Hand-over after the visit to the mobile robot customer

They build small driverless platforms that carry a camera or a light gripper between benches. The platform has to pass under shelves with the head down and then work at standing height. They need a motorised telescopic lifting column that bolts to the deck. They expect to take 200 a year.

What they asked for:

- Stroke 700 mm, full rise in 15 s or less.
- Closed height at most 450 mm including the drive. Lower is better.
- Footprint within 200 x 90 mm, motor included, loose leads excepted.
- Mass at most 4.5 kg with motor.
- Payload 5 kg, with its centre of gravity up to 150 mm off the column's axis. Now and then 7 kg, centred.
- The load must stay up when power is cut, at any height.
- About ten full lifts an hour through a shift. Pictures are taken at standstill.
- Indoors, dry and fairly clean, 5 to 40 °C. No grease on surfaces that show, because of the optics.

What it fits:

- Deck: four M5 threads on a 160 x 60 mm rectangle, screws put in from above.
- Head plate: four M5 screws on a 40 mm square, entering the column's top face.
- Supply: 48 V for the motor and 24 V for control, from their cabinet, which also holds the stop button.

This is a premium product. They will pay for low height and low mass before they ask for a cheaper one, but 200 a year doesn't carry heavy tooling. Processes and suppliers are open.

## Design

**What the overhang does**

The 5 kg payload at 150 mm gives 49 N x 150 mm = 7.4 N m. Every sliding joint has to pass that moment on, and it is worst at full lift, where the tubes overlap least. The 7 kg load is centred, so it adds only weight, for the drive and the brake.

**How many stages fit under 450 mm**

Two moving stages would each travel 350 mm. The base and the socket's floor take 32 mm below the first tube, and the rims, the cap and a finger's room under it take 61 mm above. At the 450 mm limit that leaves 357 mm tubes. Each foot stands 17 mm above the last, so the raised tubes would end 10 mm short of any overlap.

Three moving stages travel 233.3 mm each. Tubes of 316 mm (the innermost 335) keep 65 mm of overlap, and the column closes to 426 mm. The innermost stops the cap 25 mm above the last collar, as ISO 13854 asks for a finger; at 314 mm it would leave 4 mm, which can crush one. I could spend the other 24 mm on overlap, but the customer wants it low, so the column is less stiff, and whether it is stiff enough stays open.

A motor under the column would put its 153 mm body in place of the 26 mm base and reach 553 mm. It stands beside the column instead, 75.3 mm away, on a base of 170 x 80 mm.

**Square tubes that guide and resist twist**

The lifting screws try to turn the stages. Round tubes would need keys; square ones resist the torque by shape. They are 70, 60, 50 and 40 mm across, with 2 mm walls (1.5 mm on the innermost) and 3 mm between one tube and the next.

The material is roll-wrapped carbon fibre and epoxy, which the program lists as phenolic laminate. The four tubes hold about 510 cm³, so aluminium would add roughly 0.6 kg and use up the mass allowance.

Each moving tube slides in an acetal collar at the mouth of the tube round it, and on eight acetal pads at its own foot. Both bear near the corners, where the walls are stiff. On the first slide, pads and collar are 52 mm apart at full lift, so each end carries 7,350 / 52 = 141 N.

The guides run dry, which keeps grease off the visible tubes. Play is 0.1 mm a side at the pads, set by shims, and 0.05 mm at the collars, which are milled to the measured tubes. Four grub screws per collar press flexible gibs against the inner tube to take up wear.

**Raising three stages from one motor**

One screw with ropes for the upper stages is lighter, but lifting ropes can't pull a stage down. With the overhang, the top slide's drag is about 2 x 129 N x 0.2 = 52 N, which equals the weight on it. It could hang up and then drop.

I use three nested screws, all of 4 mm lead. The first is a solid Tr10 in stainless steel. The other two are hollow, 18 and 26 mm across, and ride up with the stages. A driver on each inner screw's tip slides in two keyways in the next screw's bore and turns it. One turn raises the cap 12 mm, and all stages move equally.

The hollow screws are hard-anodised aluminium, with about 0.8 mm left between keyway corner and neck. Their nuts are acetal. Nut 2 has about 200 mm² of thread in contact, so 56 N of weight and, at a guide friction of 0.3, 77 N of drag give 0.7 MPa. Nut 1, also acetal, has only about 130 mm², and its 60 + 85 = 145 N give 1.1 MPa. Whether greased acetal lasts at these pressures and 300 rpm must be checked against the supplier's limits, then tested.

**Torque from screw to motor**

Five kilograms plus the moving stages weigh about 60 N. Drag on the first slide adds 2 x 141 x 0.2 = 56 N, so I take 116 N on every screw. At a thread friction of 0.2 the three screws need 116 N x 7.2 mm = 0.84 N m together. The 20:48 belt drive divides that by 2.4, to 0.35 N m. Belt and driver losses bring it to an estimated 0.42 N m.

The motor gives 1.1 N m at 720 rpm, and the driver limits it to 0.75 N m rated and 0.95 N m peak to protect the belt. At 720 rpm the screws turn at 300 rpm and the cap rises at 60 mm/s.

**Holding and stopping**

Even without friction, 7 kg and the stages (80 N) would put only 80 x 12 / (2π x 2.4) = 64 N mm on the motor. Its spring brake holds 1 N m. The hollow screws also lock themselves: their lead angles are 4.3 and 2.9 degrees, against a friction angle of 11 degrees at 0.2.

Going up, the third carrier meets a guide on the tip of screw 3, so the drive's force stays within that screw. This stop lies 3.7 mm a stage beyond the working stroke. Stop pads 1.5 mm later only keep the first two stages in their tubes. Going down, the first carrier lands on four clamp blocks, and an inductive sensor beside them gives the home position.

**Stacking the bearings in little height**

Each of the lower two carriers joins a nut to its tube's foot and holds the next screw's ball bearing. The first carrier's bearing boss enters a recess under the second, which saves height. Screw 1 stands on two 608 bearings in the seat at the foot of tube 1.

**Making 200 a year**

The base, socket, bearing seat, carriers and cap are milled from 6061 and anodised, which also separates the aluminium from the carbon fibre. Castings would need tooling that 200 a year doesn't repay. Tubes are sawn from precision stock, then drilled in jigs and, where grub screws go, tapped. The hollow screws, their nuts and locknuts and the tip guide are turned. The keyways, 275 mm long, need broaching, still to be settled with a supplier. Only the foot pads (4,800 a year) and stop pads (800) are moulded.

The motor with its brake, encoder and driver is bought as one unit. Screw 1 with its nut, the pulleys, belt, bearings and sensor are bought too.

**Leads that stay still**

No cable rides with the stages. Power and signal leads plug into the back of the motor. The sensor lead runs through the belt room and a grommet to a third plug. The three plugs have different noses, so they can't be swapped.

**Assembly and service**

The screws, nuts and carriers are built up first, in phase, with all nuts at their closed height. Tubes 4, 3 and 2 go over them in turn, and this core is lowered into the base bearings. Tube 1 follows; four M4 screws pull the clamp blocks outward and grip its wall against the socket. Then come the collars, outermost first, and the cap.

The motor slides 3 mm in slots, to lay on and tension the belt. The belt is reached through the bottom cover, so the column must come off the deck. The gibs are set from outside; new shims mean stripping the column.

**Check against the brief**

- Stroke: met, 700 mm.
- Time: met, 700 / 60 = 11.7 s, about 12 s with ramps, of 15 s allowed.
- Closed height: met, 426 mm of 450 mm.
- Footprint: met, 170 x 80 mm within 200 x 90 mm.
- Mass: met on paper. The budget is 3.6 kg, 1.6 kg of it motor; a piece-by-piece estimate gives about 3.9 kg, against 4.5 kg.
- 5 kg at 150 mm: to be tested. At a friction of 0.2 the motor has ample torque. At 0.3 everywhere the estimate is 0.80 N m, above the rated limit but below the peak. If the measured friction comes near that, the belt must be wider, so that the rated limit can rise.
- 7 kg centred: met by the drive. It needs 80 N x 7.2 mm / 2.4 = 0.24 N m, an estimated 0.30 N m with losses, against 0.75 N m.
- Holding without power: met at any height, 64 N mm against the brake's 1 N m.
- Ten lifts an hour: nut and guide wear to be tested.
- 5 to 40 °C: to be tested; the estimate leaves at least 0.04 mm across the collars.
- No visible grease: met; only threads and keyways are greased.
- Deck, head plate and supply: met. Head screws may enter 8 mm at most.
- Cost: not costed.

The main weakness is sway. Play of 0.15 mm over 52 to 57 mm at each slide adds up to about 4.5 mm each way at the raised cap under a side load. The thin walls also flex, by an estimated 0.14 to 0.29 mm per newton of side force, still to be tested. Pictures must wait until the head settles. How much sway and waiting they allow must be asked of the customer; if it is less, the spare 24 mm of height must go into overlap. There are no seals, so dust can enter: the wear test must include it, and the collars need wipers if it scores the guides.

design.py (build123d, millimetres) builds the pieces and their assembly, and ends with product, the parts list, where each made piece names the folder of its shop programs. Its other words: bodies: what moves as one, the first standing still; joins: how the copies of a body hold; joints: a tree, each at 0 in the pose drawn; flexible: thin and springy; stops: copies that meet at the end of a range; couples: gears, screws, belts and cables; cables: drawn only; order: each copy with the way it comes from, and how far; show: about six seconds of the product at work; stands: false if it is held, hung or bolted down; mounted: what a wall, door or bench holds; in_place: wound, tied or threaded where it sits; carries: the load of its use; yearly: how many are made in a year; spec: the ratings, loads, sizes and flows of such a product; drives: what moves each axis; tools: tool points with their payload; unit: two parts of one bought reducer or screw. Part 1 of 2:

FILE: design.py
"""Telescopic carbon fibre lifting column: four square tubes, raised 700 mm by three nested lead screws."""

import functools
import math

from build123d import *


# ---- The lift. Sizes that end in _Z are heights above the floor, with the column closed.
CLOSED_HEIGHT = 426  # leaves 25 for a finger between the cap and the last collar
LIFT = 700  # in three equal stages; the controller ends it there
STAGE_STROKE = 237  # from stop to stop: 11 mm of over-travel at the cap
LEAD = 4  # all three screws, right-handed: 12 mm of lift a turn
COLUMN_X, CENTRES = -30, 75.3  # the motor stands where the belt is taut
MOTOR_X = COLUMN_X + CENTRES
EDGE = 0.5  # chamfer of outer edges and lead-ins
SMALL_EDGE = 0.3
SLIP = 0.2  # play across a plug in its tube, and a tube in its socket
PAD_PLAY, COLLAR_PLAY = 0.1, 0.05  # a side, as fitted: the pads are shimmed, and each collar is finish-milled, to the measured pair of tubes

# ---- Metric fasteners
PITCH = {3: 0.5, 4: 0.7, 5: 0.8}
TAP_DRILL = {3: 2.5, 4: 3.3, 5: 4.2}
CLEARANCE = {3: 3.4, 4: 4.5, 5: 5.5}
CAP_HEAD = {3: 5.5, 4: 7}  # ISO 4762
SUNK_HEAD = {3: 6.72, 4: 8.96}  # ISO 10642
BUTTON_HEAD, BUTTON_H, FLANGED_HEAD = 5.7, 1.65, (6.9, 0.6)  # ISO 7380-1 and -2, M3
LOW_HEAD_H = 2  # DIN 7984 M3
DECK_NUT = (7, 3.2)  # ISO 4032 M4
FINE_PITCH = 1
DOWEL_D, DOWEL_L, DOWEL_SEAT, DOWEL_HOLE = 4, 16, 3.98, 4.1  # pressed in the base, loose above it
PIN_D = 2  # spring pins ISO 8752

# ---- Base
BASE_L, BASE_W, BASE_H, BASE_R = 170, 80, 26, 3
FOOT_PITCH = (160, 60)  # floor face: four M5
RECESS_W = 10
RECESS_DEPTH = 16
DECK, BASE_WALL, ROOM_R = 4, 3, 5  # the belt room
CORNER_BLOCK = (63, 18)  # where the solid corners begin
POST_D, POST_AT = 8, (6, 24.5)  # for two cover screws, clear of the belt
MOTOR_BAY = (60.4, 58)  # room under the motor for a socket spanner on its nuts
COVER_T, COVER_RECESS, COVER_RIM, COVER_R = 1, 3, 1.5, 4.2
COVER_NOTCH = (75, 24)  # where the cover leaves the feet free
COVER_SCREW = (69, 32)
BELT_ADJUST, PILOT_SLOT = 3, 38.2  # the motor's pilot and screws slide in slots: 1.5 in to lay the belt on, 1.5 out to take it up
GROMMET_HOLE, GROMMET_BORE, GROMMET_D, GROMMET_LIP, GROMMET_PANEL = 6, 4, 9, 1.5, 1.5  # the sensor passes this hole, so its plug needn't
GROMMET_AT, GROMMET_RECESS = (MOTOR_X, 32), 10

# ---- Tubes, outermost first: precision grade, within 0.1 of size, and each parallel within 0.02 outside and in
TUBE_W = (70, 60, 50, 40)
TUBE_R = 1.5
TUBE_WALL = (2, 2, 2, 1.5)
TUBE_INSIDE = [w - 2 * wall for w, wall in zip(TUBE_W, TUBE_WALL)]
STEP = 17  # from one rim to the next
CAP_W, CAP_H, CAP_R = 55, 17, 3
CAP_TOP = 8
RIM_Z = (*(348 + k * STEP for k in range(3)), CLOSED_HEIGHT - CAP_TOP)
FOOT_Z = tuple(32 + k * STEP for k in range(4))  # 65 of overlap is left at full lift
GAP = (TUBE_INSIDE[0] - TUBE_W[1]) / 2

# ---- Guides and stops. Pads and collars bear at the tubes' corners, where the walls are stiff.
COLLAR_FLANGE = 2
COLLAR_SKIRT, COLLAR_PRESS = 8, 0.04  # the skirt is tight in its tube
COLLAR_LAND, COLLAR_GIB = 8, 10  # the skirt is slotted into four corner lands and four gibs
GRUB_DROP = 3
GRUB_L, GRUB_SUNK, DIMPLE = 3, 0.2, (3.2, 1.05)  # each grub screw stands in a dimple of its gib
PEG_D, PEG_DROP = 5, 21
PEG_PRESS = 0.09  # in reamed holes; it holds a pad only until the next tube shuts it in
PAD_D, PAD_INSET, PAD_RISE = 10, 5.5, (10.5, 5.5, 5.5)  # from the tube's side and foot; the first clear the clamp blocks
SHIM_T, SHIM_BORE = 0.2, 5.1  # DIN 988 5 x 10, picked up to 0.4 in steps of 0.05 to take out the tubes' and pads' scatter, and again after wear
PAD_T = GAP - SHIM_T - PAD_PLAY
STOP_W, STOP_R, STOP_CORE = 28, 2, 2.5  # the stop pads; the hollow behind the peg
STOP_T = GAP - SLIP
STOP_LATE = 1.5  # they keep a stage in its tube, and are reached this much after the drive's own stop
CARRIER_SCREW_RISE = 10  # above the feet of tubes 2 and 3; the screws' heads meet the stop pads
STOP_H = RIM_Z[0] - COLLAR_SKIRT - SLIP - (FOOT_Z[1] + CARRIER_SCREW_RISE + CAP_HEAD[3] / 2 + STAGE_STROKE + STOP_LATE)
STOP_PEG = PEG_DROP - COLLAR_SKIRT - SLIP  # below the stop pad's upper edge

# ---- Socket and bearing seat
SOCKET_H, SOCKET_SCREW_PITCH, SOCKET_SCREW_Z = 28, 40, 47.5
SOCKET_POCKET = (TUBE_W[0] + SLIP, 4.1)  # width, corner radius
RELIEF_D, RELIEF_PITCH = 6, 67  # drilled corners, which take those of the tube
SOCKET_FLOOR = FOOT_Z[0] - BASE_H
SEAT_W = TUBE_INSIDE[0] - SLIP
SEAT_H, SPIGOT_D, SPIGOT_PLAY, SEAT_THROAT = 11.5, 30, 0.05, 19
SEAT_BOSS_D, SEAT_BOSS_H = 29, 1.5  # round the circlip
SEAT_SCREW_PITCH = (20, 44)
WINDOW, WINDOW_PITCH, WINDOW_R = (14, 45), 46, 4.5  # lightening
BLOCK_W, BLOCK_R, BLOCK_TOP_Z = 10, 1, 53  # the clamp blocks
BLOCK_Z = FOOT_Z[0] + SEAT_H
BLOCK_H, BLOCK_THREAD_H = BLOCK_TOP_Z - BLOCK_Z, SOCKET_SCREW_Z - BLOCK_Z
TONGUE, TONGUE_H, TONGUE_FLOAT = (8, 4), 4, 0.5
NOTCH = (12, 5)  # in the foot of tube 2, over each clamp block
PLUG_R = 2  # corners of all that fits inside a tube
DOWEL_AT, SENSOR_AT = (0, -25), (0, 24)  # from the column's axis
SENSOR_D, SENSOR_PITCH, SENSOR_L, SENSOR_NUT = 5, 0.5, 25, (8, 2.5)  # between two nuts in a plain hole; the lower is set on the bench
SENSOR_GAP, SENSOR_WAY = 1, 13  # under the first carrier on its stop
BASE_BEARING = (8, 22, 7)  # 608, two of them
BASE_BEARING_Z = 28
CIRCLIP = (23, 1, 1.1)  # DIN 472 22 x 1: groove diameter, thickness, groove width

# ---- Belt drive, HTD 3M
BELT_PITCH, BELT_TEETH, BELT_W, BELT_BACK, BELT_LAND = 3, 85, 9, 0.8, 0.38
BELT_TOOTH = ((0.35, 1.14), (0.65, 0.94), (0.87, 0.55), (1.0, 0))  # half a tooth: along the belt, below the land
PULLEY_TEETH, PULLEY_GROOVE = (48, 20), (2.56, 2, 0.88)  # on screw 1 and on the motor
PULLEY_FACE, PULLEY_FLANGE, PULLEY_FLANGE_D, PULLEY_HUB, PULLEY_HUB_D = 10.3, 1.2, 23, 7.5, 14  # the motor's
WHEEL_HUB_D, WHEEL_NOSE, WHEEL_RECESS, WHEEL_FLAT = 17, (12, 1), (36, 6), 1  # the screw's, which has no flanges
PULLEY_Z, SET_SCREW_L = 3.6, 3
PULLEY_H = PULLEY_FACE + 2 * PULLEY_FLANGE + PULLEY_HUB
PULLEY_R = [teeth * BELT_PITCH / (2 * math.pi) for teeth in PULLEY_TEETH]
RATIO = PULLEY_TEETH[0] / PULLEY_TEETH[1]
RUN_ANGLE = math.asin((PULLEY_R[0] - PULLEY_R[1]) / CENTRES)
HALF_BELT = (PULLEY_R[0] * (math.pi / 2 + RUN_ANGLE), CENTRES * math.cos(RUN_ANGLE), PULLEY_R[1] * (math.pi / 2 - RUN_ANGLE))  # wrap, run, wrap
SHAFT_FLAT = 0.5

# ---- Screws and nuts, innermost first; stub trapezoidal threads after DIN 380
SCREW_D = (10, 18, 26)
STARTS = (2, 1, 1)
THREAD_DEPTH = (0.8, 1.5, 1.5)
GROOVE_ROOT = (0.8, 1.5, 1.5)  # width of the screw's groove at its root
NUT_DEPTH = (0.6, 1.2, 1.2)  # how far the nut's thread reaches in
NUT_ROOT = (0.9, 1.7, 1.7)
CREST_PLAY, FLANK_ANGLE = 0.25, 15
TURNS = (64, 62, 62)
SCREW_TIP_D, SCREW_TIP_L, SCREW_SHOULDER = 6, 14, 2.5  # machined ends of screw 1
NUT_H = (15, 16, 16)
NUT_D = (16, 24, 31)
NUT_FLANGE_W, NUT_FLANGE = (33, 40, 36.4), 4  # the third flange is square
NUT_PCD = (23, 30, 39)
NUT_PLAY = 0.05
RUNNING_GAP = 1  # between what turns and what doesn't

# ---- The two hollow screws, their bearings and carriers; the key is the place in the lists above
BEARING = {1: (17, 26, 5), 2: (25, 32, 4)}  # 6803 and 6705
RETAINER_PCD = {k: BEARING[k][1] + 5 for k in BEARING}  # four flanged screw heads hold each outer ring down
SHOULDER_D, SHOULDER_H = {1: 19.5, 2: 27}, 2
BORE = {1: 11, 2: 19}  # that of the stock tube
KEYWAYS = {1: (12.8, 3), 2: (20.8, 4)}  # two along each bore, in which the driver's lugs slide: across both, width
BORE_PLAY, KEY_PLAY, LUG_RELIEF_R = 0.3, 0.15, {1: 1.75, 2: 2.75}
RUN_OUT, NECK_L, NECK_UNDER = 6, 10, 3.2  # both lie under the thread's root
LOCKNUT = {1: (22, 20), 2: (29.5, 28)}  # hexagon bar with its corners turned off: diameter, across flats
LOCKNUT_H, LOCKNUT_NOSE, LOCK_THREAD_L, LOCK_RELIEF = 4, 0.5, 3.5, (1.4, 1.5)
JOURNAL_START = LOCKNUT_H + 0.5
CHAMBER_D = {1: 23.5, 2: 30.4}  # round the locknut
BOSS_W, BOSS_R = {1: 38, 2: 36.4}, 5  # the first boss is round, the second square
PLATE_Z = ((BLOCK_TOP_Z, FOOT_Z[2] - RUNNING_GAP), (FOOT_Z[2], FOOT_Z[3] - RUNNING_GAP))
CARRIER_WINDOW, CARRIER_WINDOW_PITCH = (6, 42), 45  # lightening
TOP_CARRIER_BORE = 27.5
CARRIER_SCREW_PITCH, CARRIER_THREAD = (22, 22, 28), (6, 8, 6)  # the second runs through into the recess
DRIVER_L, TIP_GUIDE_H, TIP_GUIDE_BORE = 12, 6, 6
TIP_GUIDE_D = TUBE_INSIDE[3] - 0.4
PIN_L = (10, 14, 22)

# Each nut carries the bearing of the next screw, and the next nut starts just above that.
NUT_Z = [46.5]
SCREW_Z = [PULLEY_Z]
THREAD_Z = [BASE_BEARING_Z + 2 * BASE_BEARING[2] + SCREW_SHOULDER]
BEARING_Z, BOSS_TOP_Z = {}, {}
for k in (1, 2):
    SCREW_Z.append(NUT_Z[k - 1] + NUT_H[k - 1] + RUNNING_GAP)
    BEARING_Z[k] = SCREW_Z[k] + JOURNAL_START
    BOSS_TOP_Z[k] = BEARING_Z[k] + BEARING[k][2]
    THREAD_Z.append(BOSS_TOP_Z[k] + SHOULDER_H + RUN_OUT)
    NUT_Z.append(BOSS_TOP_Z[k] + SHOULDER_H + RUNNING_GAP)
THREAD_END_Z = [THREAD_Z[k] + TURNS[k] * LEAD for k in range(3)]
TIP_Z = [THREAD_END_Z[0] + SCREW_TIP_L, THREAD_END_Z[1] + NECK_L, THREAD_END_Z[2] + NECK_L]
PIN_Z = [(THREAD_END_Z[k] + TIP_Z[k]) / 2 for k in range(3)]
CARRIER_Z = [z + NUT_FLANGE for z in NUT_Z]  # the face that each nut's flange bears on
CARRIER_W = [w - SLIP for w in TUBE_INSIDE[1:]]
TOP_CARRIER_H = TIP_Z[2] - STAGE_STROKE - CARRIER_Z[2]  # its top meets the tip guide: the upper stop, whose force stays within screw 3
CARRIER_SCREW_Z = [FOOT_Z[1] + CARRIER_SCREW_RISE, FOOT_Z[2] + CARRIER_SCREW_RISE, CARRIER_Z[2] + TOP_CARRIER_H - 4]

# ---- Cap
CAP_SCREW_PITCH, CAP_SCREW_Z, CAP_SLOT_W, CAP_SLOT_PLAY = 20, CLOSED_HEIGHT - 12, 6, 1
CAP_SLOT_DEPTH = 3.2
CAP_POCKET = (TUBE_W[3] + SLIP, PLUG_R + SLIP / 2)  # width, corner radius
LOAD_PITCH, LOAD_THREAD = 40, 10  # load face: four M5, for screws that enter 8 at most
INSERT_H, INSERT_BORE = 10, 18

# ---- Motor, NEMA 24 with the NEMA 23 face; heights from its flange
MOTOR_W, MOTOR_FLANGE, MOTOR_HOLE_PITCH, MOTOR_HOLE = 60, 7, 47.14, 5.1
MOTOR_SEAMS = (11, 77, 109, 150, 153)
FLUTE, FLUTE_R, MOTOR_R = 19.5, 4, 2
MOTOR_NUT_W, MOTOR_NUT_H, MOTOR_NUT_WALL = 10, 6, MOTOR_HOLE_PITCH / 2 - FLUTE - SLIP
STACK_GROOVE, STACK_GROOVE_PITCH = 2, 20
PRY_NOTCH, PRY_NOTCH_X = (7, 3, 2.5), 16.5
LID_SCREWS = ((-15, -24), (24, -15), (24, 19), (-24, 19))
LID_SCREW_D, LID_SCREW_HEAD = 2.5, 5
LID_SCREW_L, SHAFT_SHOULDER, SHAFT_WAY, MAGNET = 8, 11, 12, (6, 2)
MOTOR_PILOT, MOTOR_PILOT_H, MOTOR_SHAFT_D, MOTOR_SHAFT_L, MOTOR_FLAT_L = 38.1, 1.6, 8, 21, 18
MOTOR_ROOM, ROTOR_D, AIR_GAP, POLES, POLE_W, COIL_END = 52, 35.6, 0.2, 8, 6, 3.5
REAR_BEARING, BRAKE_D, BRAKE_DISC, BRAKE_PLATE, BRAKE_BODY = 81, 50, 4, 3, 13
BRAKE_START = REAR_BEARING + BASE_BEARING[2]
SHAFT_END, ENCODER_BOARD, DRIVER_BOARD, BOARD_T, BOARD_POST_PCD = 110, 114, 128, 1.6, 44
PLUG_AT = ((20, 121), (0, 137), (-20, 121))  # signal, power and home, each with finger room
PLUG_NOSE = ((11, 4.5), (8, 7), (5, 8.5))  # none enters another's socket
NOSE_L, PLUG_KEY, PLUG_PLAY, PLUG_RIM, PLUG_H, PLUG_DEPTH, PLUG_BOOT = 5, 1.5, 0.1, 1.5, 14, 9, 8
LATCH_W, LATCH_T, LATCH_LIFT, LATCH_ROOT, LATCH_CATCH, LATCH_TIP, BARB = 4, 0.9, 1.2, 2, 1.5, 3.5, 0.6
LEAD_D = 4
SENSOR_LEAD_D = 3

UP = (Align.CENTER, Align.CENTER, Align.MIN)
DOWN = (Align.CENTER, Align.CENTER, Align.MAX)
SIDES = (0, 90, 180, 270)
FRONT_BACK = SIDES[::2]


def corners(dx, dy):
    """The four points of a rectangular pattern."""
    return [(a * dx / 2, b * dy / 2) for a, b in ((-1, -1), (1, -1), (1, 1), (-1, 1))]


def on_sides(width, z, pitch=0, sides=FRONT_BACK):
    """Places on the faces of a square prism, z pointing out: one in the middle of each, or two a pitch apart."""
    return [Rot(0, 0, a) * Location((x, -width / 2, z), (90, 0, 0)) for a in sides for x in sorted({-pitch / 2, pitch / 2})]


def nut_holes(k):
    return corners(NUT_PCD[k] / math.sqrt(2), NUT_PCD[k] / math.sqrt(2))


def retainer_holes(k):
    return corners(RETAINER_PCD[k] / math.sqrt(2), RETAINER_PCD[k] / math.sqrt(2))


def pad_places(k, out=0):
    """The eight foot pads of tube k, that far out from its faces; z = 0 is its foot."""
    return on_sides(TUBE_W[k] + 2 * out, PAD_RISE[k - 1], TUBE_W[k] - 2 * PAD_INSET, SIDES)


def rims(part, diameter, *heights):
    """The round edges of that diameter at those heights."""
    circles = part.edges().filter_by(GeomType.CIRCLE)
    return [e for e in circles if abs(2 * e.radius - diameter) < 0.01 and any(abs(e.center().Z - z) < 0.01 for z in heights)]


def outer_edges(part, z):
    """The outline of the flat faces at that height."""
    return [e for f in part.faces().filter_by(Plane.XY) if abs(f.center().Z - z) < 0.01 for e in f.outer_wire().edges()]


def inner_edges(part, z):
    """The rims of the openings in the flat faces at that height."""
    return [e for f in part.faces().filter_by(Plane.XY) if abs(f.center().Z - z) < 0.01 for w in f.inner_wires() for e in w.edges()]


@functools.cache
def tapped(d, depth):
    """The room of a blind tapped hole under z = 0: the thread, three pitches of tap drill and its point."""
    r, end = TAP_DRILL[d] / 2, depth + 3 * PITCH[d]
    with BuildPart() as hole:
        with BuildSketch(Plane.XZ):
            Polygon((0, 0), (0, -end - r * math.tan(math.radians(20))), (r, -end), (r, -depth), (d / 2, -depth), (d / 2, 0), align=None)
        revolve(axis=Axis.Z)
    return hole.part


def dimple():
    """The room of a drilled dimple under z = 0."""
    r, depth = DIMPLE[0] / 2, DIMPLE[1]
    with BuildPart() as hole:
        with BuildSketch(Plane.XZ):
            Polygon((0, 0), (0, -depth - r * math.tan(math.radians(20))), (r, -depth), (r, 0), align=None)
        revolve(axis=Axis.Z)
    return hole.part


FLANGE_HOLES = corners(MOTOR_HOLE_PITCH, MOTOR_HOLE_PITCH)
MOTOR_SCREWS = [(MOTOR_X + x, y) for x, y in FLANGE_HOLES]
FRONT_SCREWS, REAR_SCREWS = MOTOR_SCREWS[:2], MOTOR_SCREWS[2:]  # the driver housing overhangs the rear two, so they come from below into nuts
BLOCKS = corners(SOCKET_SCREW_PITCH, TUBE_INSIDE[0] - BLOCK_W)
POSTS = [(POST_AT[0], side * POST_AT[1]) for side in (-1, 1)]
COVER_SCREWS = corners(2 * COVER_SCREW[0], 2 * COVER_SCREW[1]) + POSTS
SMALL_THREAD, NUT_THREAD = 6, 7  # depths of blind threads


# ---- Base, socket and bearing seat


def cross_outline(length, width, notch, radius):
    """A rectangle with its corners cut away from the point notch outward."""
    with BuildSketch() as outline:
        Rectangle(length, 2 * notch[1])
        Rectangle(2 * notch[0], width)
        fillet(outline.vertices(), radius)
    return outline.sketch


def belt_room():
    with BuildSketch() as room:
        add(cross_outline(BASE_L - 2 * BASE_WALL, BASE_W - 2 * BASE_WALL, CORNER_BLOCK, ROOM_R))
        with Locations((MOTOR_X, 0)):
            RectangleRounded(*MOTOR_BAY, ROOM_R)
        with Locations(*POSTS):
            Circle(POST_D / 2, mode=Mode.SUBTRACT)
    return room.sketch


def cover_outline(play=0):
    rim = COVER_RIM + play
    return cross_outline(BASE_L - 2 * rim, BASE_W - 2 * rim, [v - play for v in COVER_NOTCH], COVER_R)


def foot_recesses():
    with BuildSketch() as recesses:
        with Locations(*corners(FOOT_PITCH[0] + RECESS_W, FOOT_PITCH[1])):
            SlotCenterToCenter(RECESS_W, RECESS_W)
    return recesses.sketch


def pilot_slot():
    with BuildSketch() as slot:
        with Locations((MOTOR_X, 0)):
            SlotCenterToCenter(BELT_ADJUST, PILOT_SLOT)
    return slot.sketch


def screw_slots():
    with BuildSketch() as four:
        with Locations(*MOTOR_SCREWS):
            SlotCenterToCenter(BELT_ADJUST, CLEARANCE[4])
    return four.sketch


def make_base():
    with BuildPart() as base:
        with BuildSketch():
            RectangleRounded(BASE_L, BASE_W, BASE_R)
        extrude(amount=BASE_H)
        chamfer(outer_edges(base, BASE_H) + outer_edges(base, 0), EDGE)
        with BuildSketch(Plane.XY.offset(BASE_H)):
            add(foot_recesses())
        extrude(amount=-RECESS_DEPTH, mode=Mode.SUBTRACT)
        extrude(cover_outline(), amount=COVER_RECESS, dir=(0, 0, 1), mode=Mode.SUBTRACT)
        extrude(belt_room(), amount=BASE_H - DECK, dir=(0, 0, 1), mode=Mode.SUBTRACT)
        extrude(pilot_slot(), amount=BASE_H, dir=(0, 0, 1), mode=Mode.SUBTRACT)
        extrude(screw_slots(), amount=BASE_H, dir=(0, 0, 1), mode=Mode.SUBTRACT)
        with Locations(*corners(*FOOT_PITCH)):
            Hole(CLEARANCE[5] / 2)
        with Locations((COLUMN_X, 0)):
            Hole(SPIGOT_D / 2)
            with Locations(*corners(*SEAT_SCREW_PITCH)):
                Hole(CLEARANCE[4] / 2)
            with Locations(DOWEL_AT):
                Hole(DOWEL_SEAT / 2)
            with Locations(SENSOR_AT):
                Hole(SENSOR_WAY / 2)
        with Locations((*GROMMET_AT, BASE_H)):
            CounterBoreHole(GROMMET_HOLE / 2, GROMMET_RECESS / 2, DECK - GROMMET_PANEL)
        chamfer(rims(base, SPIGOT_D, BASE_H) + rims(base, PILOT_SLOT, BASE_H), EDGE)
        with Locations(*[Location((x, y, COVER_RECESS), (180, 0, 0)) for x, y in COVER_SCREWS]):
            add(tapped(3, SMALL_THREAD), mode=Mode.SUBTRACT)
    return base.part


def cover_blank():
    with BuildSketch() as blank:
        add(cover_outline(SMALL_EDGE))
        with Locations(*COVER_SCREWS):
            Circle(CLEARANCE[3] / 2, mode=Mode.SUBTRACT)
    return blank.sketch


def make_bottom_cover():
    with BuildPart() as cover:
        extrude(cover_blank(), amount=COVER_T, dir=(0, 0, 1))
    return cover.part


def windows():
    with BuildSketch() as pair:
        with GridLocations(WINDOW_PITCH, 0, 2, 1):
            RectangleRounded(*WINDOW, WINDOW_R)
    return pair.sketch


def make_socket():
    with BuildPart() as socket:
        with BuildSketch():
            RectangleRounded(BASE_W, BASE_W, BASE_R)
        extrude(amount=SOCKET_H)
        chamfer(outer_edges(socket, SOCKET_H) + outer_edges(socket, 0), EDGE)
        with BuildSketch(Plane.XY.offset(SOCKET_FLOOR)):
            RectangleRounded(SOCKET_POCKET[0], *SOCKET_POCKET)
        extrude(amount=SOCKET_H, mode=Mode.SUBTRACT)
        chamfer(inner_edges(socket, SOCKET_H), SMALL_EDGE)
        with Locations(*corners(RELIEF_PITCH, RELIEF_PITCH)):
            Hole(RELIEF_D / 2)
        extrude(windows(), amount=SOCKET_FLOOR, dir=(0, 0, 1), mode=Mode.SUBTRACT)
        Hole(SPIGOT_D / 2)
        chamfer(rims(socket, SPIGOT_D, SOCKET_FLOOR), EDGE)
        with Locations(*corners(*SEAT_SCREW_PITCH)):
            Hole(CLEARANCE[4] / 2)
        with Locations(DOWEL_AT):
            Hole(DOWEL_HOLE / 2)
        with Locations(SENSOR_AT):
            Hole(SENSOR_WAY / 2)
        with Locations(*on_sides(BASE_W, SOCKET_SCREW_Z - BASE_H, SOCKET_SCREW_PITCH)):
            CounterSinkHole(CLEARANCE[4] / 2, SUNK_HEAD[4] / 2, 6, 90)
    return socket.part


def tongue_slots():
    with BuildSketch() as four:
        with Locations(*BLOCKS):
            SlotOverall(TONGUE[0] + TONGUE_FLOAT, TONGUE[1] + TONGUE_FLOAT)
    return four.sketch


def make_bearing_seat():
    """Plugs the foot of tube 1; z = 0 lies on the socket's floor."""
    spigot, shoulder, top = SOCKET_FLOOR + DECK, BASE_BEARING_Z - FOOT_Z[0], SEAT_H + SEAT_BOSS_H
    with BuildPart() as seat:
        with BuildSketch():
            RectangleRounded(SEAT_W, SEAT_W, PLUG_R)
            add(windows(), mode=Mode.SUBTRACT)
        extrude(amount=SEAT_H)
        chamfer(outer_edges(seat, SEAT_H), EDGE)
        with BuildSketch(Plane.XY.offset(SEAT_H)):
            add(tongue_slots())
        extrude(amount=-TONGUE_H - EDGE, mode=Mode.SUBTRACT)
        Cylinder(SEAT_BOSS_D / 2, top, align=UP)
        Cylinder((SPIGOT_D - SPIGOT_PLAY) / 2, spigot, align=DOWN)
        Hole(SEAT_THROAT / 2)
        with Locations((0, 0, shoulder)):
            Cylinder(BASE_BEARING[1] / 2, SOCKET_H, align=UP, mode=Mode.SUBTRACT)
        with Locations((0, 0, shoulder + 2 * BASE_BEARING[2])):
            Cylinder(CIRCLIP[0] / 2, CIRCLIP[2], align=UP, mode=Mode.SUBTRACT)
        chamfer(rims(seat, BASE_BEARING[1], top), SMALL_EDGE)
        chamfer(rims(seat, SPIGOT_D - SPIGOT_PLAY, -spigot), EDGE)
        with Locations(*corners(*SEAT_SCREW_PITCH)):
            Hole(4 / 2)
        with Locations(DOWEL_AT):
            Hole(DOWEL_HOLE / 2)
        with Locations(SENSOR_AT):
            Hole(CLEARANCE[SENSOR_D] / 2)
    return seat.part


def make_clamp_block():
    """Floats on the seat, so that its socket screw squeezes tube 1 against the socket's wall; its top is the lower stop."""
    with BuildPart() as block:
        with BuildSketch():
            RectangleRounded(BLOCK_W, BLOCK_W, BLOCK_R)
        extrude(amount=BLOCK_H)
        with BuildSketch():
            SlotOverall(*TONGUE)
        extrude(amount=-TONGUE_H)
        chamfer(outer_edges(block, BLOCK_H) + outer_edges(block, -TONGUE_H), EDGE)
        with Locations(on_sides(0, BLOCK_THREAD_H)[0]):
            Hole(4 / 2)
    return block.part


def motor_nut_outline():
    with BuildSketch() as outline:
        with Locations((-MOTOR_NUT_WALL, -MOTOR_NUT_WALL)):
            Rectangle(MOTOR_NUT_W, MOTOR_NUT_W, align=(Align.MIN, Align.MIN))
        inner, *sides, outer = outline.vertices().sort_by(Axis((0, 0, 0), (1, 1, 0)))
        for picked, radius in (([inner], FLUTE_R), (sides, BLOCK_R), ([outer], BASE_R)):
            fillet([v for v in outline.vertices() if any(v.distance_to(p) < 0.01 for p in picked)], radius)
    return outline.sketch


def make_motor_nut():
    """Fills a rear flute of the motor, where it can't turn and so needs no spanner."""
    with BuildPart() as part:
        extrude(motor_nut_outline(), amount=MOTOR_NUT_H, dir=(0, 0, 1))
        chamfer(outer_edges(part, MOTOR_NUT_H), SMALL_EDGE)
        Hole(4 / 2)
    return part.part


# ---- Tubes and their guides


def tube_holes(k):
    """The holes of tube k, 0 the outermost: what each is for, its diameter and its places."""
    w, foot, holes = TUBE_W[k], FOOT_Z[k], []
    if k == 0:
        holes.append(("socket screws", CLEARANCE[4], on_sides(w, SOCKET_SCREW_Z - foot, SOCKET_SCREW_PITCH)))
    else:
        holes.append(("foot pad pegs", PEG_D, pad_places(k)))
        holes.append(("carrier screws", CLEARANCE[3], on_sides(w, CARRIER_SCREW_Z[k - 1] - foot, CARRIER_SCREW_PITCH[k - 1])))
    if k == 3:
        holes.append(("cap screws", CLEARANCE[3], on_sides(w, CAP_SCREW_Z - foot, CAP_SCREW_PITCH)))
    else:
        holes.append(("grub threads", 3, on_sides(w, RIM_Z[k] - GRUB_DROP - foot, sides=SIDES)))
    if k < 2:
        holes.append(("stop pad pegs", PEG_D, on_sides(w, RIM_Z[k] - PEG_DROP - foot)))
    return holes


def foot_notches():
    with BuildSketch() as pair:
        with GridLocations(SOCKET_SCREW_PITCH, 0, 2, 1):
            RectangleRounded(NOTCH[0], 2 * NOTCH[1], PLUG_R + SLIP)
    return pair.sketch


def tube(k):
    w = TUBE_W[k]
    with BuildPart() as part:
        with BuildSketch():
            RectangleRounded(w, w, TUBE_R)
            Rectangle(TUBE_INSIDE[k], TUBE_INSIDE[k], mode=Mode.SUBTRACT)
        extrude(amount=RIM_Z[k] - FOOT_Z[k])
        for _, d, places in tube_holes(k):
            with Locations(*places):
                Hole(d / 2, 2 * TUBE_WALL[k])
        if k == 1:
            with BuildSketch(Plane.XZ):
                add(foot_notches())
            extrude(amount=w, both=True, mode=Mode.SUBTRACT)
    return part.part


def make_tube_1():
    return tube(0)


def make_tube_2():
    return tube(1)


def make_tube_3():
    return tube(2)


def make_tube_4():
    return tube(3)


def collar_squares(k):
    """Width and corner radius of a collar's flange, skirt and bore. The bore is wider by the skirt's press, which closes it by as much."""
    return (TUBE_W[k], TUBE_R), (TUBE_INSIDE[k] + COLLAR_PRESS, SMALL_EDGE + EDGE), (TUBE_W[k + 1] + 2 * COLLAR_PLAY + COLLAR_PRESS, TUBE_R + COLLAR_PLAY)


def collar_slots(k):
    """Eight slots across the skirt, between its gibs and its corner lands."""
    width, reach = TUBE_W[k + 1] / 2 - COLLAR_LAND - COLLAR_GIB / 2, 3 * GAP
    with BuildSketch() as slots:
        with Locations(*[Rot(0, 0, a) * Pos(side * (COLLAR_GIB + width) / 2, (TUBE_W[k + 1] + GAP) / 2) for a in SIDES for side in (-1, 1)]):
            RectangleRounded(width, reach, PLUG_R + SLIP)
    return slots.sketch


def collar(k):
    """Pressed into the mouth of tube k; z = 0 lies on the rim. Its corner lands guide the next tube.
    The gibs hang on the flange: a grub screw in the tube's wall sets each against that tube, to take up the last play and the wear."""
    flange, skirt, bore = collar_squares(k)
    with BuildPart() as part:
        with BuildSketch():
            RectangleRounded(flange[0], *flange)
        extrude(amount=COLLAR_FLANGE)
        with BuildSketch():
            RectangleRounded(skirt[0], *skirt)
        extrude(amount=-COLLAR_SKIRT)
        with BuildSketch():
            RectangleRounded(bore[0], *bore)
        extrude(amount=COLLAR_SKIRT, both=True, mode=Mode.SUBTRACT)
        chamfer(part.edges().group_by(Axis.Z)[0], EDGE)
        extrude(collar_slots(k), amount=COLLAR_SKIRT, dir=(0, 0, -1), mode=Mode.SUBTRACT)
        with Locations(*on_sides(skirt[0], -GRUB_DROP, sides=SIDES)):
            add(dimple(), mode=Mode.SUBTRACT)
    return part.part


def make_collar_1():
    return collar(0)


def make_collar_2():
    return collar(1)


def make_collar_3():
    return collar(2)


def make_foot_pad():
    """z = 0 lies on its shim, on the inner tube; the face above slides in the corner of the tube round it."""
    peg = SHIM_T + min(TUBE_WALL)
    with BuildPart() as pad:
        Cylinder(PAD_D / 2, PAD_T, align=UP)
        Cylinder((PEG_D + PEG_PRESS) / 2, peg, align=DOWN)
        chamfer(rims(pad, PAD_D, PAD_T) + rims(pad, PEG_D + PEG_PRESS, -peg), SMALL_EDGE)
    return pad.part


def make_shim():
    with BuildPart() as shim:
        Cylinder(PAD_D / 2, SHIM_T, align=UP)
        Hole(SHIM_BORE / 2)
    return shim.part


def make_stop_pad():
    """z = 0 lies on the inside of the outer tube; it fills the gap, so that its peg can't back out, and the collar just above keeps it from turning."""
    with BuildPart() as pad:
        with BuildSketch():
            with Locations((0, STOP_PEG - STOP_H / 2)):
                RectangleRounded(STOP_W, STOP_H, STOP_R)
        extrude(amount=-STOP_T)
        chamfer(outer_edges(pad, -STOP_T), SMALL_EDGE)
        Cylinder((PEG_D + PEG_PRESS) / 2, TUBE_WALL[0], align=UP)
        chamfer(rims(pad, PEG_D + PEG_PRESS, TUBE_WALL[0]), SMALL_EDGE)
        with Locations((0, 0, -STOP_T)):
            Cylinder(STOP_CORE / 2, STOP_CORE, align=UP, mode=Mode.SUBTRACT)
    return pad.part


# ---- Screws, nuts and carriers


def groove(root, mouth, width, z):
    """One turn of a trapezoidal groove that starts at height z on the x axis; root and mouth are radii."""
    half = width / 2 + abs(mouth - root) * math.tan(math.radians(FLANK_ANGLE))
    with BuildPart() as turn:
        with BuildLine() as path:
            Helix(LEAD, LEAD, root, center=(0, 0, z))
        with BuildSketch(Plane.XZ):
            Polygon((root, z - width / 2), (mouth, z - half), (mouth, z + half), (root, z + width / 2), align=None)
        sweep(path=path.line, is_frenet=True)
    return turn.part


def keyed_bore(k):
    with BuildSketch() as section:
        Circle(BORE[k] / 2)
        Rectangle(*KEYWAYS[k])
    return section.sketch


def driver_section(k):
    """What slides in that bore: a round with two lugs, relieved beside their flanks."""
    d, (across, width), r = BORE[k] - BORE_PLAY, KEYWAYS[k], LUG_RELIEF_R[k]
    with BuildSketch() as section:
        Circle(d / 2)
        Rectangle(across - BORE_PLAY, width)
        with GridLocations(2 * d - BORE_PLAY, width - KEY_PLAY + 2 * r, 2, 2):
            SlotCenterToCenter(d, 2 * r, mode=Mode.SUBTRACT)
    return section.sketch


def threaded_length(k):
    """The threaded part of screw k: one lead is cut, and its skin repeated along the screw."""
    r, length = SCREW_D[k] / 2, TURNS[k] * LEAD
    with BuildPart() as one:
        Cylinder(r, LEAD, align=UP)
        with Locations(*[(0, 0, i * LEAD / STARTS[k]) for i in range(-STARTS[k], STARTS[k] + 1)]):
            add(groove(r - THREAD_DEPTH[k], r + CREST_PLAY, GROOVE_ROOT[k], 0), mode=Mode.SUBTRACT)
    ends = one.faces().filter_by(Plane.XY).sort_by(Axis.Z)
    skin = [Pos(0, 0, i * LEAD) * face for i in range(TURNS[k]) for face in one.faces() - ends]
    if k in BORE:
        with BuildPart() as bore:
            extrude(keyed_bore(k), amount=length)
        skin += bore.faces().filter_by(Plane.XY, reverse=True)
        ends = [(face - Pos(0, 0, face.center().Z) * keyed_bore(k)).face() for face in ends]
    return Solid(Shell([ends[0], *skin, Pos(0, 0, length - LEAD) * ends[1]]))


def make_screw_1():
    """Rolled Tr10 x 4 (P2), with M8 x 1 at its foot, a flat for the pulley, the journal, and a tip for the driver."""
    start, end, tip = (z - SCREW_Z[0] for z in (THREAD_Z[0], THREAD_END_Z[0], TIP_Z[0]))
    journal = BASE_BEARING[0]
    with BuildPart() as screw:
        Cylinder(journal / 2, start, align=UP)
        with Locations((0, 0, start)):
            Cylinder(SCREW_D[0] / 2, SCREW_SHOULDER, align=DOWN)
        with Locations((0, 0, end)):
            Cylinder(SCREW_TIP_D / 2, SCREW_TIP_L, align=UP)
        chamfer(rims(screw, SCREW_TIP_D, tip) + rims(screw, journal, 0), SMALL_EDGE)
        with Locations((journal / 2 - WHEEL_FLAT, 0, 0)):
            Box(journal, journal, BASE_BEARING_Z - SCREW_Z[0] + SMALL_EDGE, align=(Align.MIN, Align.CENTER, Align.MIN), mode=Mode.SUBTRACT)
        with Locations(on_sides(0, PIN_Z[0] - SCREW_Z[0])[0]):
            Hole(PIN_D / 2, SCREW_TIP_D)
        with Locations((0, 0, start)):
            add(threaded_length(0), clean=False)
    return screw.part


def screw_profile(k):
    """Diameter and height along a hollow screw, from its foot: under the thread, and above it."""
    bore, _, width = BEARING[k]
    neck, relief, shoulder = SCREW_D[k] - NECK_UNDER, bore - LOCK_RELIEF[0], JOURNAL_START + width
    start, end, tip = (z - SCREW_Z[k] for z in (THREAD_Z[k], THREAD_END_Z[k], TIP_Z[k]))
    journal = LOCK_THREAD_L + LOCK_RELIEF[1]
    foot = [(bore - 2 * EDGE, 0), (bore, EDGE), (bore, LOCK_THREAD_L), (relief, LOCK_THREAD_L), (relief, journal), (bore, journal), (bore, shoulder),
            (SHOULDER_D[k], shoulder), (SHOULDER_D[k], shoulder + SHOULDER_H), (neck, shoulder + SHOULDER_H), (neck, start)]
    return foot, [(neck, end), (neck, tip - SMALL_EDGE), (neck - 2 * SMALL_EDGE, tip)]


def hollow_screw(k):
    with BuildPart() as screw:
        with BuildSketch(Plane.XZ):
            for rows in screw_profile(k):
                Polygon((0, rows[0][1]), *[(d / 2, z) for d, z in rows], (0, rows[-1][1]), align=None)
        revolve(axis=Axis.Z)
        extrude(keyed_bore(k), amount=TIP_Z[k] - SCREW_Z[k], mode=Mode.SUBTRACT)
        with Locations(on_sides(0, PIN_Z[k] - SCREW_Z[k])[0]):
            Hole(PIN_D / 2, SCREW_D[k])
        with Locations((0, 0, THREAD_Z[k] - SCREW_Z[k])):
            add(threaded_length(k), clean=False)
    return screw.part


def make_screw_2():
    return hollow_screw(1)


def make_screw_3():
    return hollow_screw(2)


def nut_phase(k):
    """Height of the nut's groove on the x axis, so that it takes the screw's ridge."""
    return (THREAD_Z[k] + LEAD / STARTS[k] / 2 - NUT_Z[k]) % LEAD


def nut_mouth(k):
    """The chamfer at both ends of the nut's bore, which runs past the thread's root and leaves no feather edge."""
    return NUT_DEPTH[k] + CREST_PLAY + SLIP


def nut(k):
    bore, body = SCREW_D[k] - 2 * NUT_DEPTH[k], NUT_D[k] - NUT_PLAY
    with BuildPart() as part:
        with BuildSketch():
            if k == 2:
                RectangleRounded(NUT_FLANGE_W[k], NUT_FLANGE_W[k], PLUG_R)
            else:
                Circle(NUT_FLANGE_W[k] / 2)
        extrude(amount=NUT_FLANGE)
        Cylinder(body / 2, NUT_H[k], align=UP)
        chamfer(rims(part, body, NUT_H[k]), SMALL_EDGE)
        with Locations(*[Location((x, y, 0), (180, 0, 0)) for x, y in nut_holes(k)]):
            CounterSinkHole(CLEARANCE[3] / 2, SUNK_HEAD[3] / 2, NUT_FLANGE, 90)
        Hole(bore / 2)
        if k in BORE:
            chamfer(rims(part, bore, 0, NUT_H[k]), nut_mouth(k))
        turn = groove(SCREW_D[k] / 2 + CREST_PLAY, bore / 2 - CREST_PLAY, NUT_ROOT[k], nut_phase(k))
        for start in range(STARTS[k]):
            with Locations(*[(0, 0, (i + start / STARTS[k]) * LEAD) for i in range(-2, NUT_H[k] // LEAD + 2)]):
                add(turn, mode=Mode.SUBTRACT)
    return part.part


def make_nut_1():
    return nut(0)


def make_nut_2():
    return nut(1)


def make_nut_3():
    return nut(2)


def carrier_windows():
    with BuildSketch() as pair:
        with GridLocations(CARRIER_WINDOW_PITCH, 0, 2, 1):
            SlotOverall(CARRIER_WINDOW[1], CARRIER_WINDOW[0], rotation=90)
    return pair.sketch


def boss(k):
    """Round the bearing of screw k."""
    with BuildSketch() as outline:
        if k == 1:
            Circle(BOSS_W[k] / 2)
        else:
            RectangleRounded(BOSS_W[k], BOSS_W[k], BOSS_R)
    return outline.sketch


def carrier(k):
    """Joins nut k to the foot of its tube; z = 0 bears on the nut's flange. The lower two hold the next screw's bearing."""
    w, zero = CARRIER_W[k], CARRIER_Z[k]
    low, high = [z - zero for z in PLATE_Z[k]] if k < 2 else (0, TOP_CARRIER_H)
    with BuildPart() as part:
        with BuildSketch(Plane.XY.offset(low)):
            RectangleRounded(w, w, PLUG_R)
        extrude(amount=high - low)
        chamfer(outer_edges(part, high), EDGE)
        if k == 0:
            Cylinder(NUT_FLANGE_W[k] / 2, low, align=UP)
            extrude(carrier_windows(), amount=high, dir=(0, 0, 1), mode=Mode.SUBTRACT)
        if k == 1:
            Cylinder(NUT_FLANGE_W[k] / 2 + EDGE, -low, align=DOWN, mode=Mode.SUBTRACT)
        if k < 2:
            outside, seat, top = BEARING[k + 1][1], BEARING_Z[k + 1] - zero, BOSS_TOP_Z[k + 1] - zero
            with BuildSketch(Plane.XY.offset(high)):
                add(boss(k + 1))
            extrude(amount=top - high)
            for d, z in ((CHAMBER_D[k + 1], NUT_H[k] - NUT_FLANGE), (outside, seat)):
                with Locations((0, 0, z)):
                    Cylinder(d / 2, top, align=UP, mode=Mode.SUBTRACT)
            chamfer(rims(part, outside, top) + outer_edges(part, top), SMALL_EDGE)
            with Locations(*[(x, y, top) for x, y in retainer_holes(k + 1)]):
                add(tapped(3, NUT_THREAD), mode=Mode.SUBTRACT)
        else:
            Hole(TOP_CARRIER_BORE / 2)
        Cylinder(NUT_D[k] / 2, NUT_H[k] - NUT_FLANGE + EDGE, align=UP, mode=Mode.SUBTRACT)
        chamfer(rims(part, NUT_D[k], 0), EDGE)
        with Locations(*[Location((x, y, 0), (180, 0, 0)) for x, y in nut_holes(k)]):
            add(tapped(3, NUT_THREAD), mode=Mode.SUBTRACT)
        with Locations(*on_sides(w, CARRIER_SCREW_Z[k] - zero, CARRIER_SCREW_PITCH[k])):
            add(tapped(3, CARRIER_THREAD[k]), mode=Mode.SUBTRACT)
    return part.part


def make_carrier_1():
    return carrier(0)


def make_carrier_2():
    return carrier(1)


def make_carrier_3():
    return carrier(2)


def locknut(k):
    """Clamps the inner ring of a hollow screw's bearing with its nose."""
    d, flats = LOCKNUT[k]
    with BuildPart() as part:
        with BuildSketch():
            Circle(d / 2)
            RegularPolygon(flats / 2, 6, major_radius=False, mode=Mode.INTERSECT)
        extrude(amount=LOCKNUT_H - LOCKNUT_NOSE)
        Cylinder(SHOULDER_D[k] / 2, LOCKNUT_H, align=UP)
        Hole(BEARING[k][0] / 2)
    return part.part


def make_locknut_2():
    return locknut(1)


def make_locknut_3():
    return locknut(2)


def make_driver_1():
    """A bronze hub, pinned on the tip of screw 1; its lugs slide in the keyways of screw 2 and turn it."""
    with BuildPart() as driver:
        extrude(driver_section(1), amount=SCREW_TIP_L, dir=(0, 0, 1))
        chamfer(outer_edges(driver, SCREW_TIP_L), SMALL_EDGE)
        Hole(SCREW_TIP_D / 2)
        with Locations(on_sides(0, SCREW_TIP_L / 2)[0]):
            Hole(PIN_D / 2)
    return driver.part


def make_driver_2():
    """Its shank is keyed in the tip of screw 2, where the pin only keeps it in; its head slides in the keyways of screw 3 and turns it."""
    with BuildPart() as driver:
        extrude(driver_section(2), amount=DRIVER_L, dir=(0, 0, 1))
        extrude(driver_section(1), amount=NECK_L, dir=(0, 0, -1))
        chamfer(outer_edges(driver, DRIVER_L) + outer_edges(driver, -NECK_L), SMALL_EDGE)
        with Locations(on_sides(0, -NECK_L / 2)[0]):
            Hole(PIN_D / 2)
    return driver.part


def make_tip_guide():
    """Pinned in the tip of screw 3; its rim runs inside tube 4 and keeps the screws from whipping, and its underside is the upper stop."""
    shank = BORE[2] - BORE_PLAY
    with BuildPart() as guide:
        Cylinder(TIP_GUIDE_D / 2, TIP_GUIDE_H, align=UP)
        Cylinder(shank / 2, NECK_L, align=DOWN)
        chamfer(guide.edges().filter_by(GeomType.CIRCLE) - rims(guide, shank, 0), EDGE)
        Hole(TIP_GUIDE_BORE / 2)
        with Locations(on_sides(0, -NECK_L / 2)[0]):
            Hole(PIN_D / 2)
    return guide.part


# ---- Cap


def make_cap():
    """The load holes are drilled right through, and so relieve the pocket's corners."""
    with BuildPart() as cap:
        with BuildSketch():
            RectangleRounded(CAP_W, CAP_W, CAP_R)
        extrude(amount=CAP_H)
        chamfer(outer_edges(cap, CAP_H) + outer_edges(cap, 0), SMALL_EDGE)
        with BuildSketch():
            RectangleRounded(CAP_POCKET[0], *CAP_POCKET)
        extrude(amount=CAP_H - CAP_TOP, mode=Mode.SUBTRACT)
        chamfer(inner_edges(cap, 0), SMALL_EDGE)
        with Locations(*[(x, y, CAP_H) for x, y in corners(LOAD_PITCH, LOAD_PITCH)]):
            CounterBoreHole(TAP_DRILL[5] / 2, 5 / 2, LOAD_THREAD)
        for width, depth in ((CAP_SLOT_W, CAP_SLOT_DEPTH), (CLEARANCE[3], CAP_TOP)):
            with BuildSketch(*on_sides(CAP_W, CAP_SCREW_Z - CLOSED_HEIGHT + CAP_H, CAP_SCREW_PITCH)):
                SlotCenterToCenter(CAP_SLOT_PLAY, width, rotation=90)
            extrude(amount=-depth, mode=Mode.SUBTRACT)
    return cap.part


def make_cap_insert():
    with BuildPart() as insert:
        with BuildSketch():
            RectangleRounded(CARRIER_W[2], CARRIER_W[2], PLUG_R)
        extrude(amount=INSERT_H)
        chamfer(outer_edges(insert, 0), EDGE)
        Hole(INSERT_BORE / 2)
        with Locations(*on_sides(CARRIER_W[2], CAP_SCREW_Z - RIM_Z[3] + INSERT_H, CAP_SCREW_PITCH)):
            add(tapped(3, NUT_THREAD), mode=Mode.SUBTRACT)
    return insert.part


# ---- The motor, bought as one unit; z = 0 is its flange's face. Its inside is that of such motors


def motor_section(low, high, full_back=False):
    """A length of the housing, fluted at all four corners or only at the front."""
    with BuildPart() as section:
        with BuildSketch(Plane.XY.offset(low)) as outline:
            Rectangle(MOTOR_W, 2 * FLUTE)
            Rectangle(2 * FLUTE, MOTOR_W)
            if full_back:
                Rectangle(MOTOR_W, MOTOR_W / 2, align=(Align.CENTER, Align.MIN))
            fillet(outline.vertices().filter_by(lambda v: max(abs(v.X), abs(v.Y)) > MOTOR_W / 2 - 0.01), MOTOR_R)
            fillet(outline.vertices().filter_by(lambda v: max(abs(v.X), abs(v.Y)) < FLUTE + 0.01), FLUTE_R)
        extrude(amount=high - low)
        chamfer(outer_edges(section, low) + outer_edges(section, high), SMALL_EDGE)
    return section.part


def make_motor_flange():
    with BuildPart() as flange:
        with BuildSketch():
            RectangleRounded(MOTOR_W, MOTOR_W, BASE_R)
        extrude(amount=MOTOR_FLANGE)
        add(motor_section(MOTOR_FLANGE - 1, MOTOR_SEAMS[0]))
        Cylinder(MOTOR_PILOT / 2, MOTOR_PILOT_H, align=DOWN)
        Hole(SHAFT_WAY / 2)
        Cylinder(BASE_BEARING[1] / 2, MOTOR_FLANGE, align=UP, mode=Mode.SUBTRACT)
        with Locations((0, 0, MOTOR_FLANGE)):
            Cylinder(MOTOR_ROOM / 2, MOTOR_FLANGE, align=UP, mode=Mode.SUBTRACT)
        with Locations(*FLANGE_HOLES):
            Hole(MOTOR_HOLE / 2)
        with Locations((PRY_NOTCH_X, -MOTOR_W / 2)):
            Box(*PRY_NOTCH, align=UP, mode=Mode.SUBTRACT)
    return flange.part

def make_motor_stator():
    low, high = MOTOR_SEAMS[:2]
    with BuildPart() as stator:
        add(motor_section(low, high))
        with BuildSketch(Plane.XY.offset(low)):
            Circle(MOTOR_ROOM / 2)
            with PolarLocations(MOTOR_ROOM / 2, POLES):
                Rectangle(MOTOR_ROOM / 2, POLE_W, mode=Mode.SUBTRACT)
            Circle(ROTOR_D / 2 + AIR_GAP)
            with Locations(*[Rot(0, 0, a) * Pos(x * STACK_GROOVE_PITCH / 2, MOTOR_W / 2 + SMALL_EDGE) for a in SIDES for x in (-1, 1)]):
                Circle(STACK_GROOVE / 2)
        extrude(amount=high - low, mode=Mode.SUBTRACT)
    return stator.part


def make_motor_windings():
    """One coil round each pole, joined by a ring of end turns."""
    low, high = MOTOR_SEAMS[:2]
    inner, deep = ROTOR_D / 2 + 1, 6
    with BuildPart() as windings:
        with BuildSketch(*[Rot(0, 0, i * 360 / POLES) * Location((0, -inner, (low + high) / 2), (90, 0, 0)) for i in range(POLES)]):
            RectangleRounded(POLE_W + 2 * COIL_END, high - low + 2 * COIL_END, COIL_END)
            Rectangle(POLE_W, high - low, mode=Mode.SUBTRACT)
        extrude(amount=deep)
        with BuildSketch(Plane.XY.offset(high + 1)):
            Circle(inner + deep - 1)
            Circle(inner + deep - 3, mode=Mode.SUBTRACT)
        extrude(amount=2)
    return windings.part


def make_motor_rotor():
    """Shaft, rotor stacks, the brake's friction disc and the encoder's magnet."""
    low, high = MOTOR_SEAMS[:2]
    with BuildPart() as rotor:
        with Locations((0, 0, -MOTOR_SHAFT_L)):
            Cylinder(MOTOR_SHAFT_D / 2, MOTOR_SHAFT_L + SHAFT_END, align=UP)
        chamfer(rims(rotor, MOTOR_SHAFT_D, -MOTOR_SHAFT_L), EDGE)
        with Locations((MOTOR_SHAFT_D / 2 - SHAFT_FLAT, 0, -MOTOR_SHAFT_L)):
            Box(MOTOR_SHAFT_D, MOTOR_SHAFT_D, MOTOR_FLAT_L, align=(Align.MIN, Align.CENTER, Align.MIN), mode=Mode.SUBTRACT)
        with Locations((0, 0, MOTOR_FLANGE)):
            Cylinder(SHAFT_SHOULDER / 2, REAR_BEARING - MOTOR_FLANGE, align=UP)
        with Locations(*[(0, 0, low + (i + 0.5) * (high - low) / 3) for i in range(3)]):
            Cylinder(ROTOR_D / 2, (high - low) / 3 - 2)
        with Locations((0, 0, BRAKE_START + AIR_GAP)):
            Cylinder(BRAKE_D / 2 - 5, BRAKE_DISC - AIR_GAP, align=UP)
        with Locations((0, 0, SHAFT_END)):
            Cylinder(MAGNET[0] / 2, MAGNET[1], align=UP)
    return rotor.part


def make_motor_bearing():
    bore, outside, width = BASE_BEARING
    with BuildPart() as bearing:
        Cylinder(outside / 2, width, align=UP)
        Hole(bore / 2 + 0.02)
    return bearing.part


def make_motor_brake_housing():
    low, high = MOTOR_SEAMS[1:3]
    with BuildPart() as housing:
        add(motor_section(low, high))
        Hole(BASE_BEARING[1] / 2, high)
        with Locations((0, 0, REAR_BEARING)):
            Cylinder(MOTOR_ROOM / 2, REAR_BEARING - low, align=DOWN, mode=Mode.SUBTRACT)
        with Locations((0, 0, BRAKE_START)):
            Cylinder(BRAKE_D / 2, high - BRAKE_START, align=UP, mode=Mode.SUBTRACT)
    return housing.part


def make_motor_brake():
    """The armature plate on its three spring guides, and the magnet body with the room for its coil."""
    body = BRAKE_START + BRAKE_DISC + BRAKE_PLATE + AIR_GAP
    with BuildPart() as brake:
        with Locations((0, 0, BRAKE_START + BRAKE_DISC)):
            Cylinder(BRAKE_D / 2 - EDGE, BRAKE_PLATE, align=UP)
        with BuildSketch(Plane.XY.offset(body)):
            Circle(BRAKE_D / 2)
        extrude(amount=BRAKE_BODY)
        with BuildSketch(Plane.XY.offset(body)):
            Circle(BRAKE_D / 2 - 6)
            Circle(BRAKE_D / 2 - 13, mode=Mode.SUBTRACT)
        extrude(amount=BRAKE_BODY - 3, mode=Mode.SUBTRACT)
        with BuildSketch(Plane.XY.offset(BRAKE_START)):
            with PolarLocations(BRAKE_D / 2 - 3, 3):
                Circle(1.5)
        extrude(amount=body - BRAKE_START)
        Hole(SHAFT_WAY / 2, SHAFT_END)
    return brake.part


def plug_nose(i, play=0):
    """A rectangle with one corner cut off: plug i goes into its own socket only, and one way round."""
    with BuildSketch() as nose:
        Rectangle(*(size + play for size in PLUG_NOSE[i]))
        chamfer(nose.vertices().group_by(Axis.Y)[-1].sort_by(Axis.X)[0], PLUG_KEY)
    return nose.sketch


PLUG_PLACES = [Location((x, MOTOR_W / 2, z), (90, 180, 0)) for x, z in PLUG_AT]
LATCH_UNDER, LATCH_OVER = PLUG_H / 2 + LATCH_LIFT, PLUG_H / 2 + LATCH_LIFT + LATCH_T


def latch_window():
    """The room for a plug's latch in the motor's back, with the ledge that its barb catches behind."""
    under, over, end = LATCH_UNDER - BARB - SLIP, LATCH_OVER + PLUG_PLAY, -LATCH_TIP - SLIP
    with BuildPart() as window:
        with BuildSketch(Plane.YZ):
            Polygon((under, 0), (under, end), (over + BARB, end), (over + BARB, PLUG_PLAY - LATCH_CATCH), (over, PLUG_PLAY - LATCH_CATCH), (over, 0), align=None)
        extrude(amount=LATCH_W / 2 + SLIP, both=True)
    return window.part


def make_motor_driver_housing():
    low, high = MOTOR_SEAMS[2:4]
    with BuildPart() as housing:
        add(motor_section(low, high, full_back=True))
        Hole(MOTOR_ROOM / 2, high)
        with Locations(PLUG_PLACES[1] * Pos(0, LATCH_OVER - PLUG_H / 2, -1)):
            Box(PLUG_H, PLUG_H + LATCH_W, NOSE_L + 1, align=DOWN)
        for i, place in enumerate(PLUG_PLACES):
            with BuildSketch(place):
                add(plug_nose(i, PLUG_PLAY))
            extrude(amount=-NOSE_L, mode=Mode.SUBTRACT)
        with Locations(*PLUG_PLACES):
            add(latch_window(), mode=Mode.SUBTRACT)
        with Locations(*[(x, y, high) for x, y in LID_SCREWS]):
            Hole(LID_SCREW_D / 2, LID_SCREW_L - 2)
    return housing.part


def make_motor_lid():
    low, high = MOTOR_SEAMS[3:]
    with BuildPart() as lid:
        add(motor_section(low, high, full_back=True))
        with Locations(*[(x, y, high) for x, y in LID_SCREWS]):
            CounterSinkHole((LID_SCREW_D + SLIP) / 2, LID_SCREW_HEAD / 2 + SLIP, high - low, 90)
    return lid.part


def make_motor_lid_screw():
    with BuildPart() as screw:
        Cone(LID_SCREW_D / 2, LID_SCREW_HEAD / 2, (LID_SCREW_HEAD - LID_SCREW_D) / 2, align=DOWN)
        Cylinder(LID_SCREW_D / 2, LID_SCREW_L, align=DOWN)
        with Locations(Rot(0, 0, 0), Rot(0, 0, 90)):
            Box(2.6, 0.6, 0.6, align=DOWN, mode=Mode.SUBTRACT)
    return screw.part


def board(z, posts_from):
    """A round circuit board on three posts."""
    with BuildPart() as part:
        with Locations((0, 0, z)):
            Cylinder(MOTOR_ROOM / 2 - 1, BOARD_T, align=UP)
        with BuildSketch(Plane.XY.offset(z)):
            with PolarLocations(BOARD_POST_PCD / 2, 3, 30):
                Circle(2)
        extrude(amount=posts_from - z)
    return part.part


def make_motor_encoder_board():
    with BuildPart() as encoder:
        add(board(ENCODER_BOARD, BRAKE_START + BRAKE_DISC + BRAKE_PLATE + AIR_GAP + BRAKE_BODY))
        with Locations((0, 0, ENCODER_BOARD)):
            Box(5, 4.4, 1, align=DOWN)  # the sensing chip, over the shaft's magnet
        with Locations((0, 0, ENCODER_BOARD + BOARD_T)):
            Box(10, 10, 1.4, align=UP)  # the controller
    return encoder.part


def make_motor_driver_board():
    with BuildPart() as driver:
        add(board(DRIVER_BOARD, ENCODER_BOARD + BOARD_T))
        with Locations((0, 0, DRIVER_BOARD + BOARD_T)):
            with Locations((0, -11)):
                with GridLocations(7, 8, 4, 2):
                    Box(5, 6, 1, align=UP)  # two full bridges
            with Locations((-11, 12), (11, 12)):
                Cylinder(5, 16, align=UP)  # bus capacitors
            with Locations((0, 3)):
                Box(9, 9, 1.2, align=UP)  # gate driver
    return driver.part


def plug(i):
    """A keyed right-angle plug; z = 0 lies on the motor's back, the boot points along -y, and a thumb on the latch above frees it."""
    root = PLUG_DEPTH - 1
    with BuildPart() as part:
        with BuildSketch():
            RectangleRounded(PLUG_NOSE[i][0] + 2 * PLUG_RIM, PLUG_H, PLUG_RIM)
        extrude(amount=PLUG_DEPTH)
        fillet(outer_edges(part, PLUG_DEPTH), PLUG_DEPTH - root - SLIP)
        extrude(plug_nose(i), amount=NOSE_L, dir=(0, 0, -1))
        with Locations(Location((0, -PLUG_H / 2, PLUG_DEPTH / 2), (90, 0, 0))):
            Cone(3.5, 2.8, PLUG_BOOT, align=UP)
        with BuildSketch(Plane.YZ):
            Polygon((PLUG_H / 2, root), (PLUG_H / 2, root - LATCH_ROOT), (LATCH_UNDER, root - LATCH_ROOT), (LATCH_UNDER, -LATCH_TIP), (LATCH_OVER - SLIP, -LATCH_TIP),
                    (LATCH_OVER + BARB, -LATCH_CATCH), (LATCH_OVER, -LATCH_CATCH), (LATCH_OVER, root), align=None)
        extrude(amount=LATCH_W / 2, both=True)
    return part.part


def make_signal_plug():
    return plug(0)


def make_power_plug():
    return plug(1)


def make_home_plug():
    return plug(2)


# ---- Other bought parts


def pulley_teeth(i, start_angle=0):
    with BuildSketch() as teeth:
        Circle(PULLEY_R[i] - BELT_LAND)
        with PolarLocations(PULLEY_R[i] - BELT_LAND, PULLEY_TEETH[i], start_angle):
            RectangleRounded(*PULLEY_GROOVE, mode=Mode.SUBTRACT)
    return teeth.sketch


def make_screw_pulley():
    """Without flanges, so that the belt slides on from below. Its bore has a flat, and the locknut in its recess clamps it against the bearings."""
    top, bore = BASE_BEARING_Z - PULLEY_Z, BASE_BEARING[0]
    with BuildPart() as part:
        extrude(pulley_teeth(0), amount=PULLEY_H - PULLEY_HUB, dir=(0, 0, 1))
        Cylinder(WHEEL_HUB_D / 2, top - WHEEL_NOSE[1], align=UP)
        Cylinder(WHEEL_NOSE[0] / 2, top, align=UP)
        Cylinder(WHEEL_RECESS[0] / 2, WHEEL_RECESS[1], align=UP, mode=Mode.SUBTRACT)
        with BuildSketch():
            Circle(bore / 2)
            with Locations((bore - WHEEL_FLAT, 0)):
                Rectangle(bore, bore, mode=Mode.SUBTRACT)
        extrude(amount=top, mode=Mode.SUBTRACT)
    return part.part
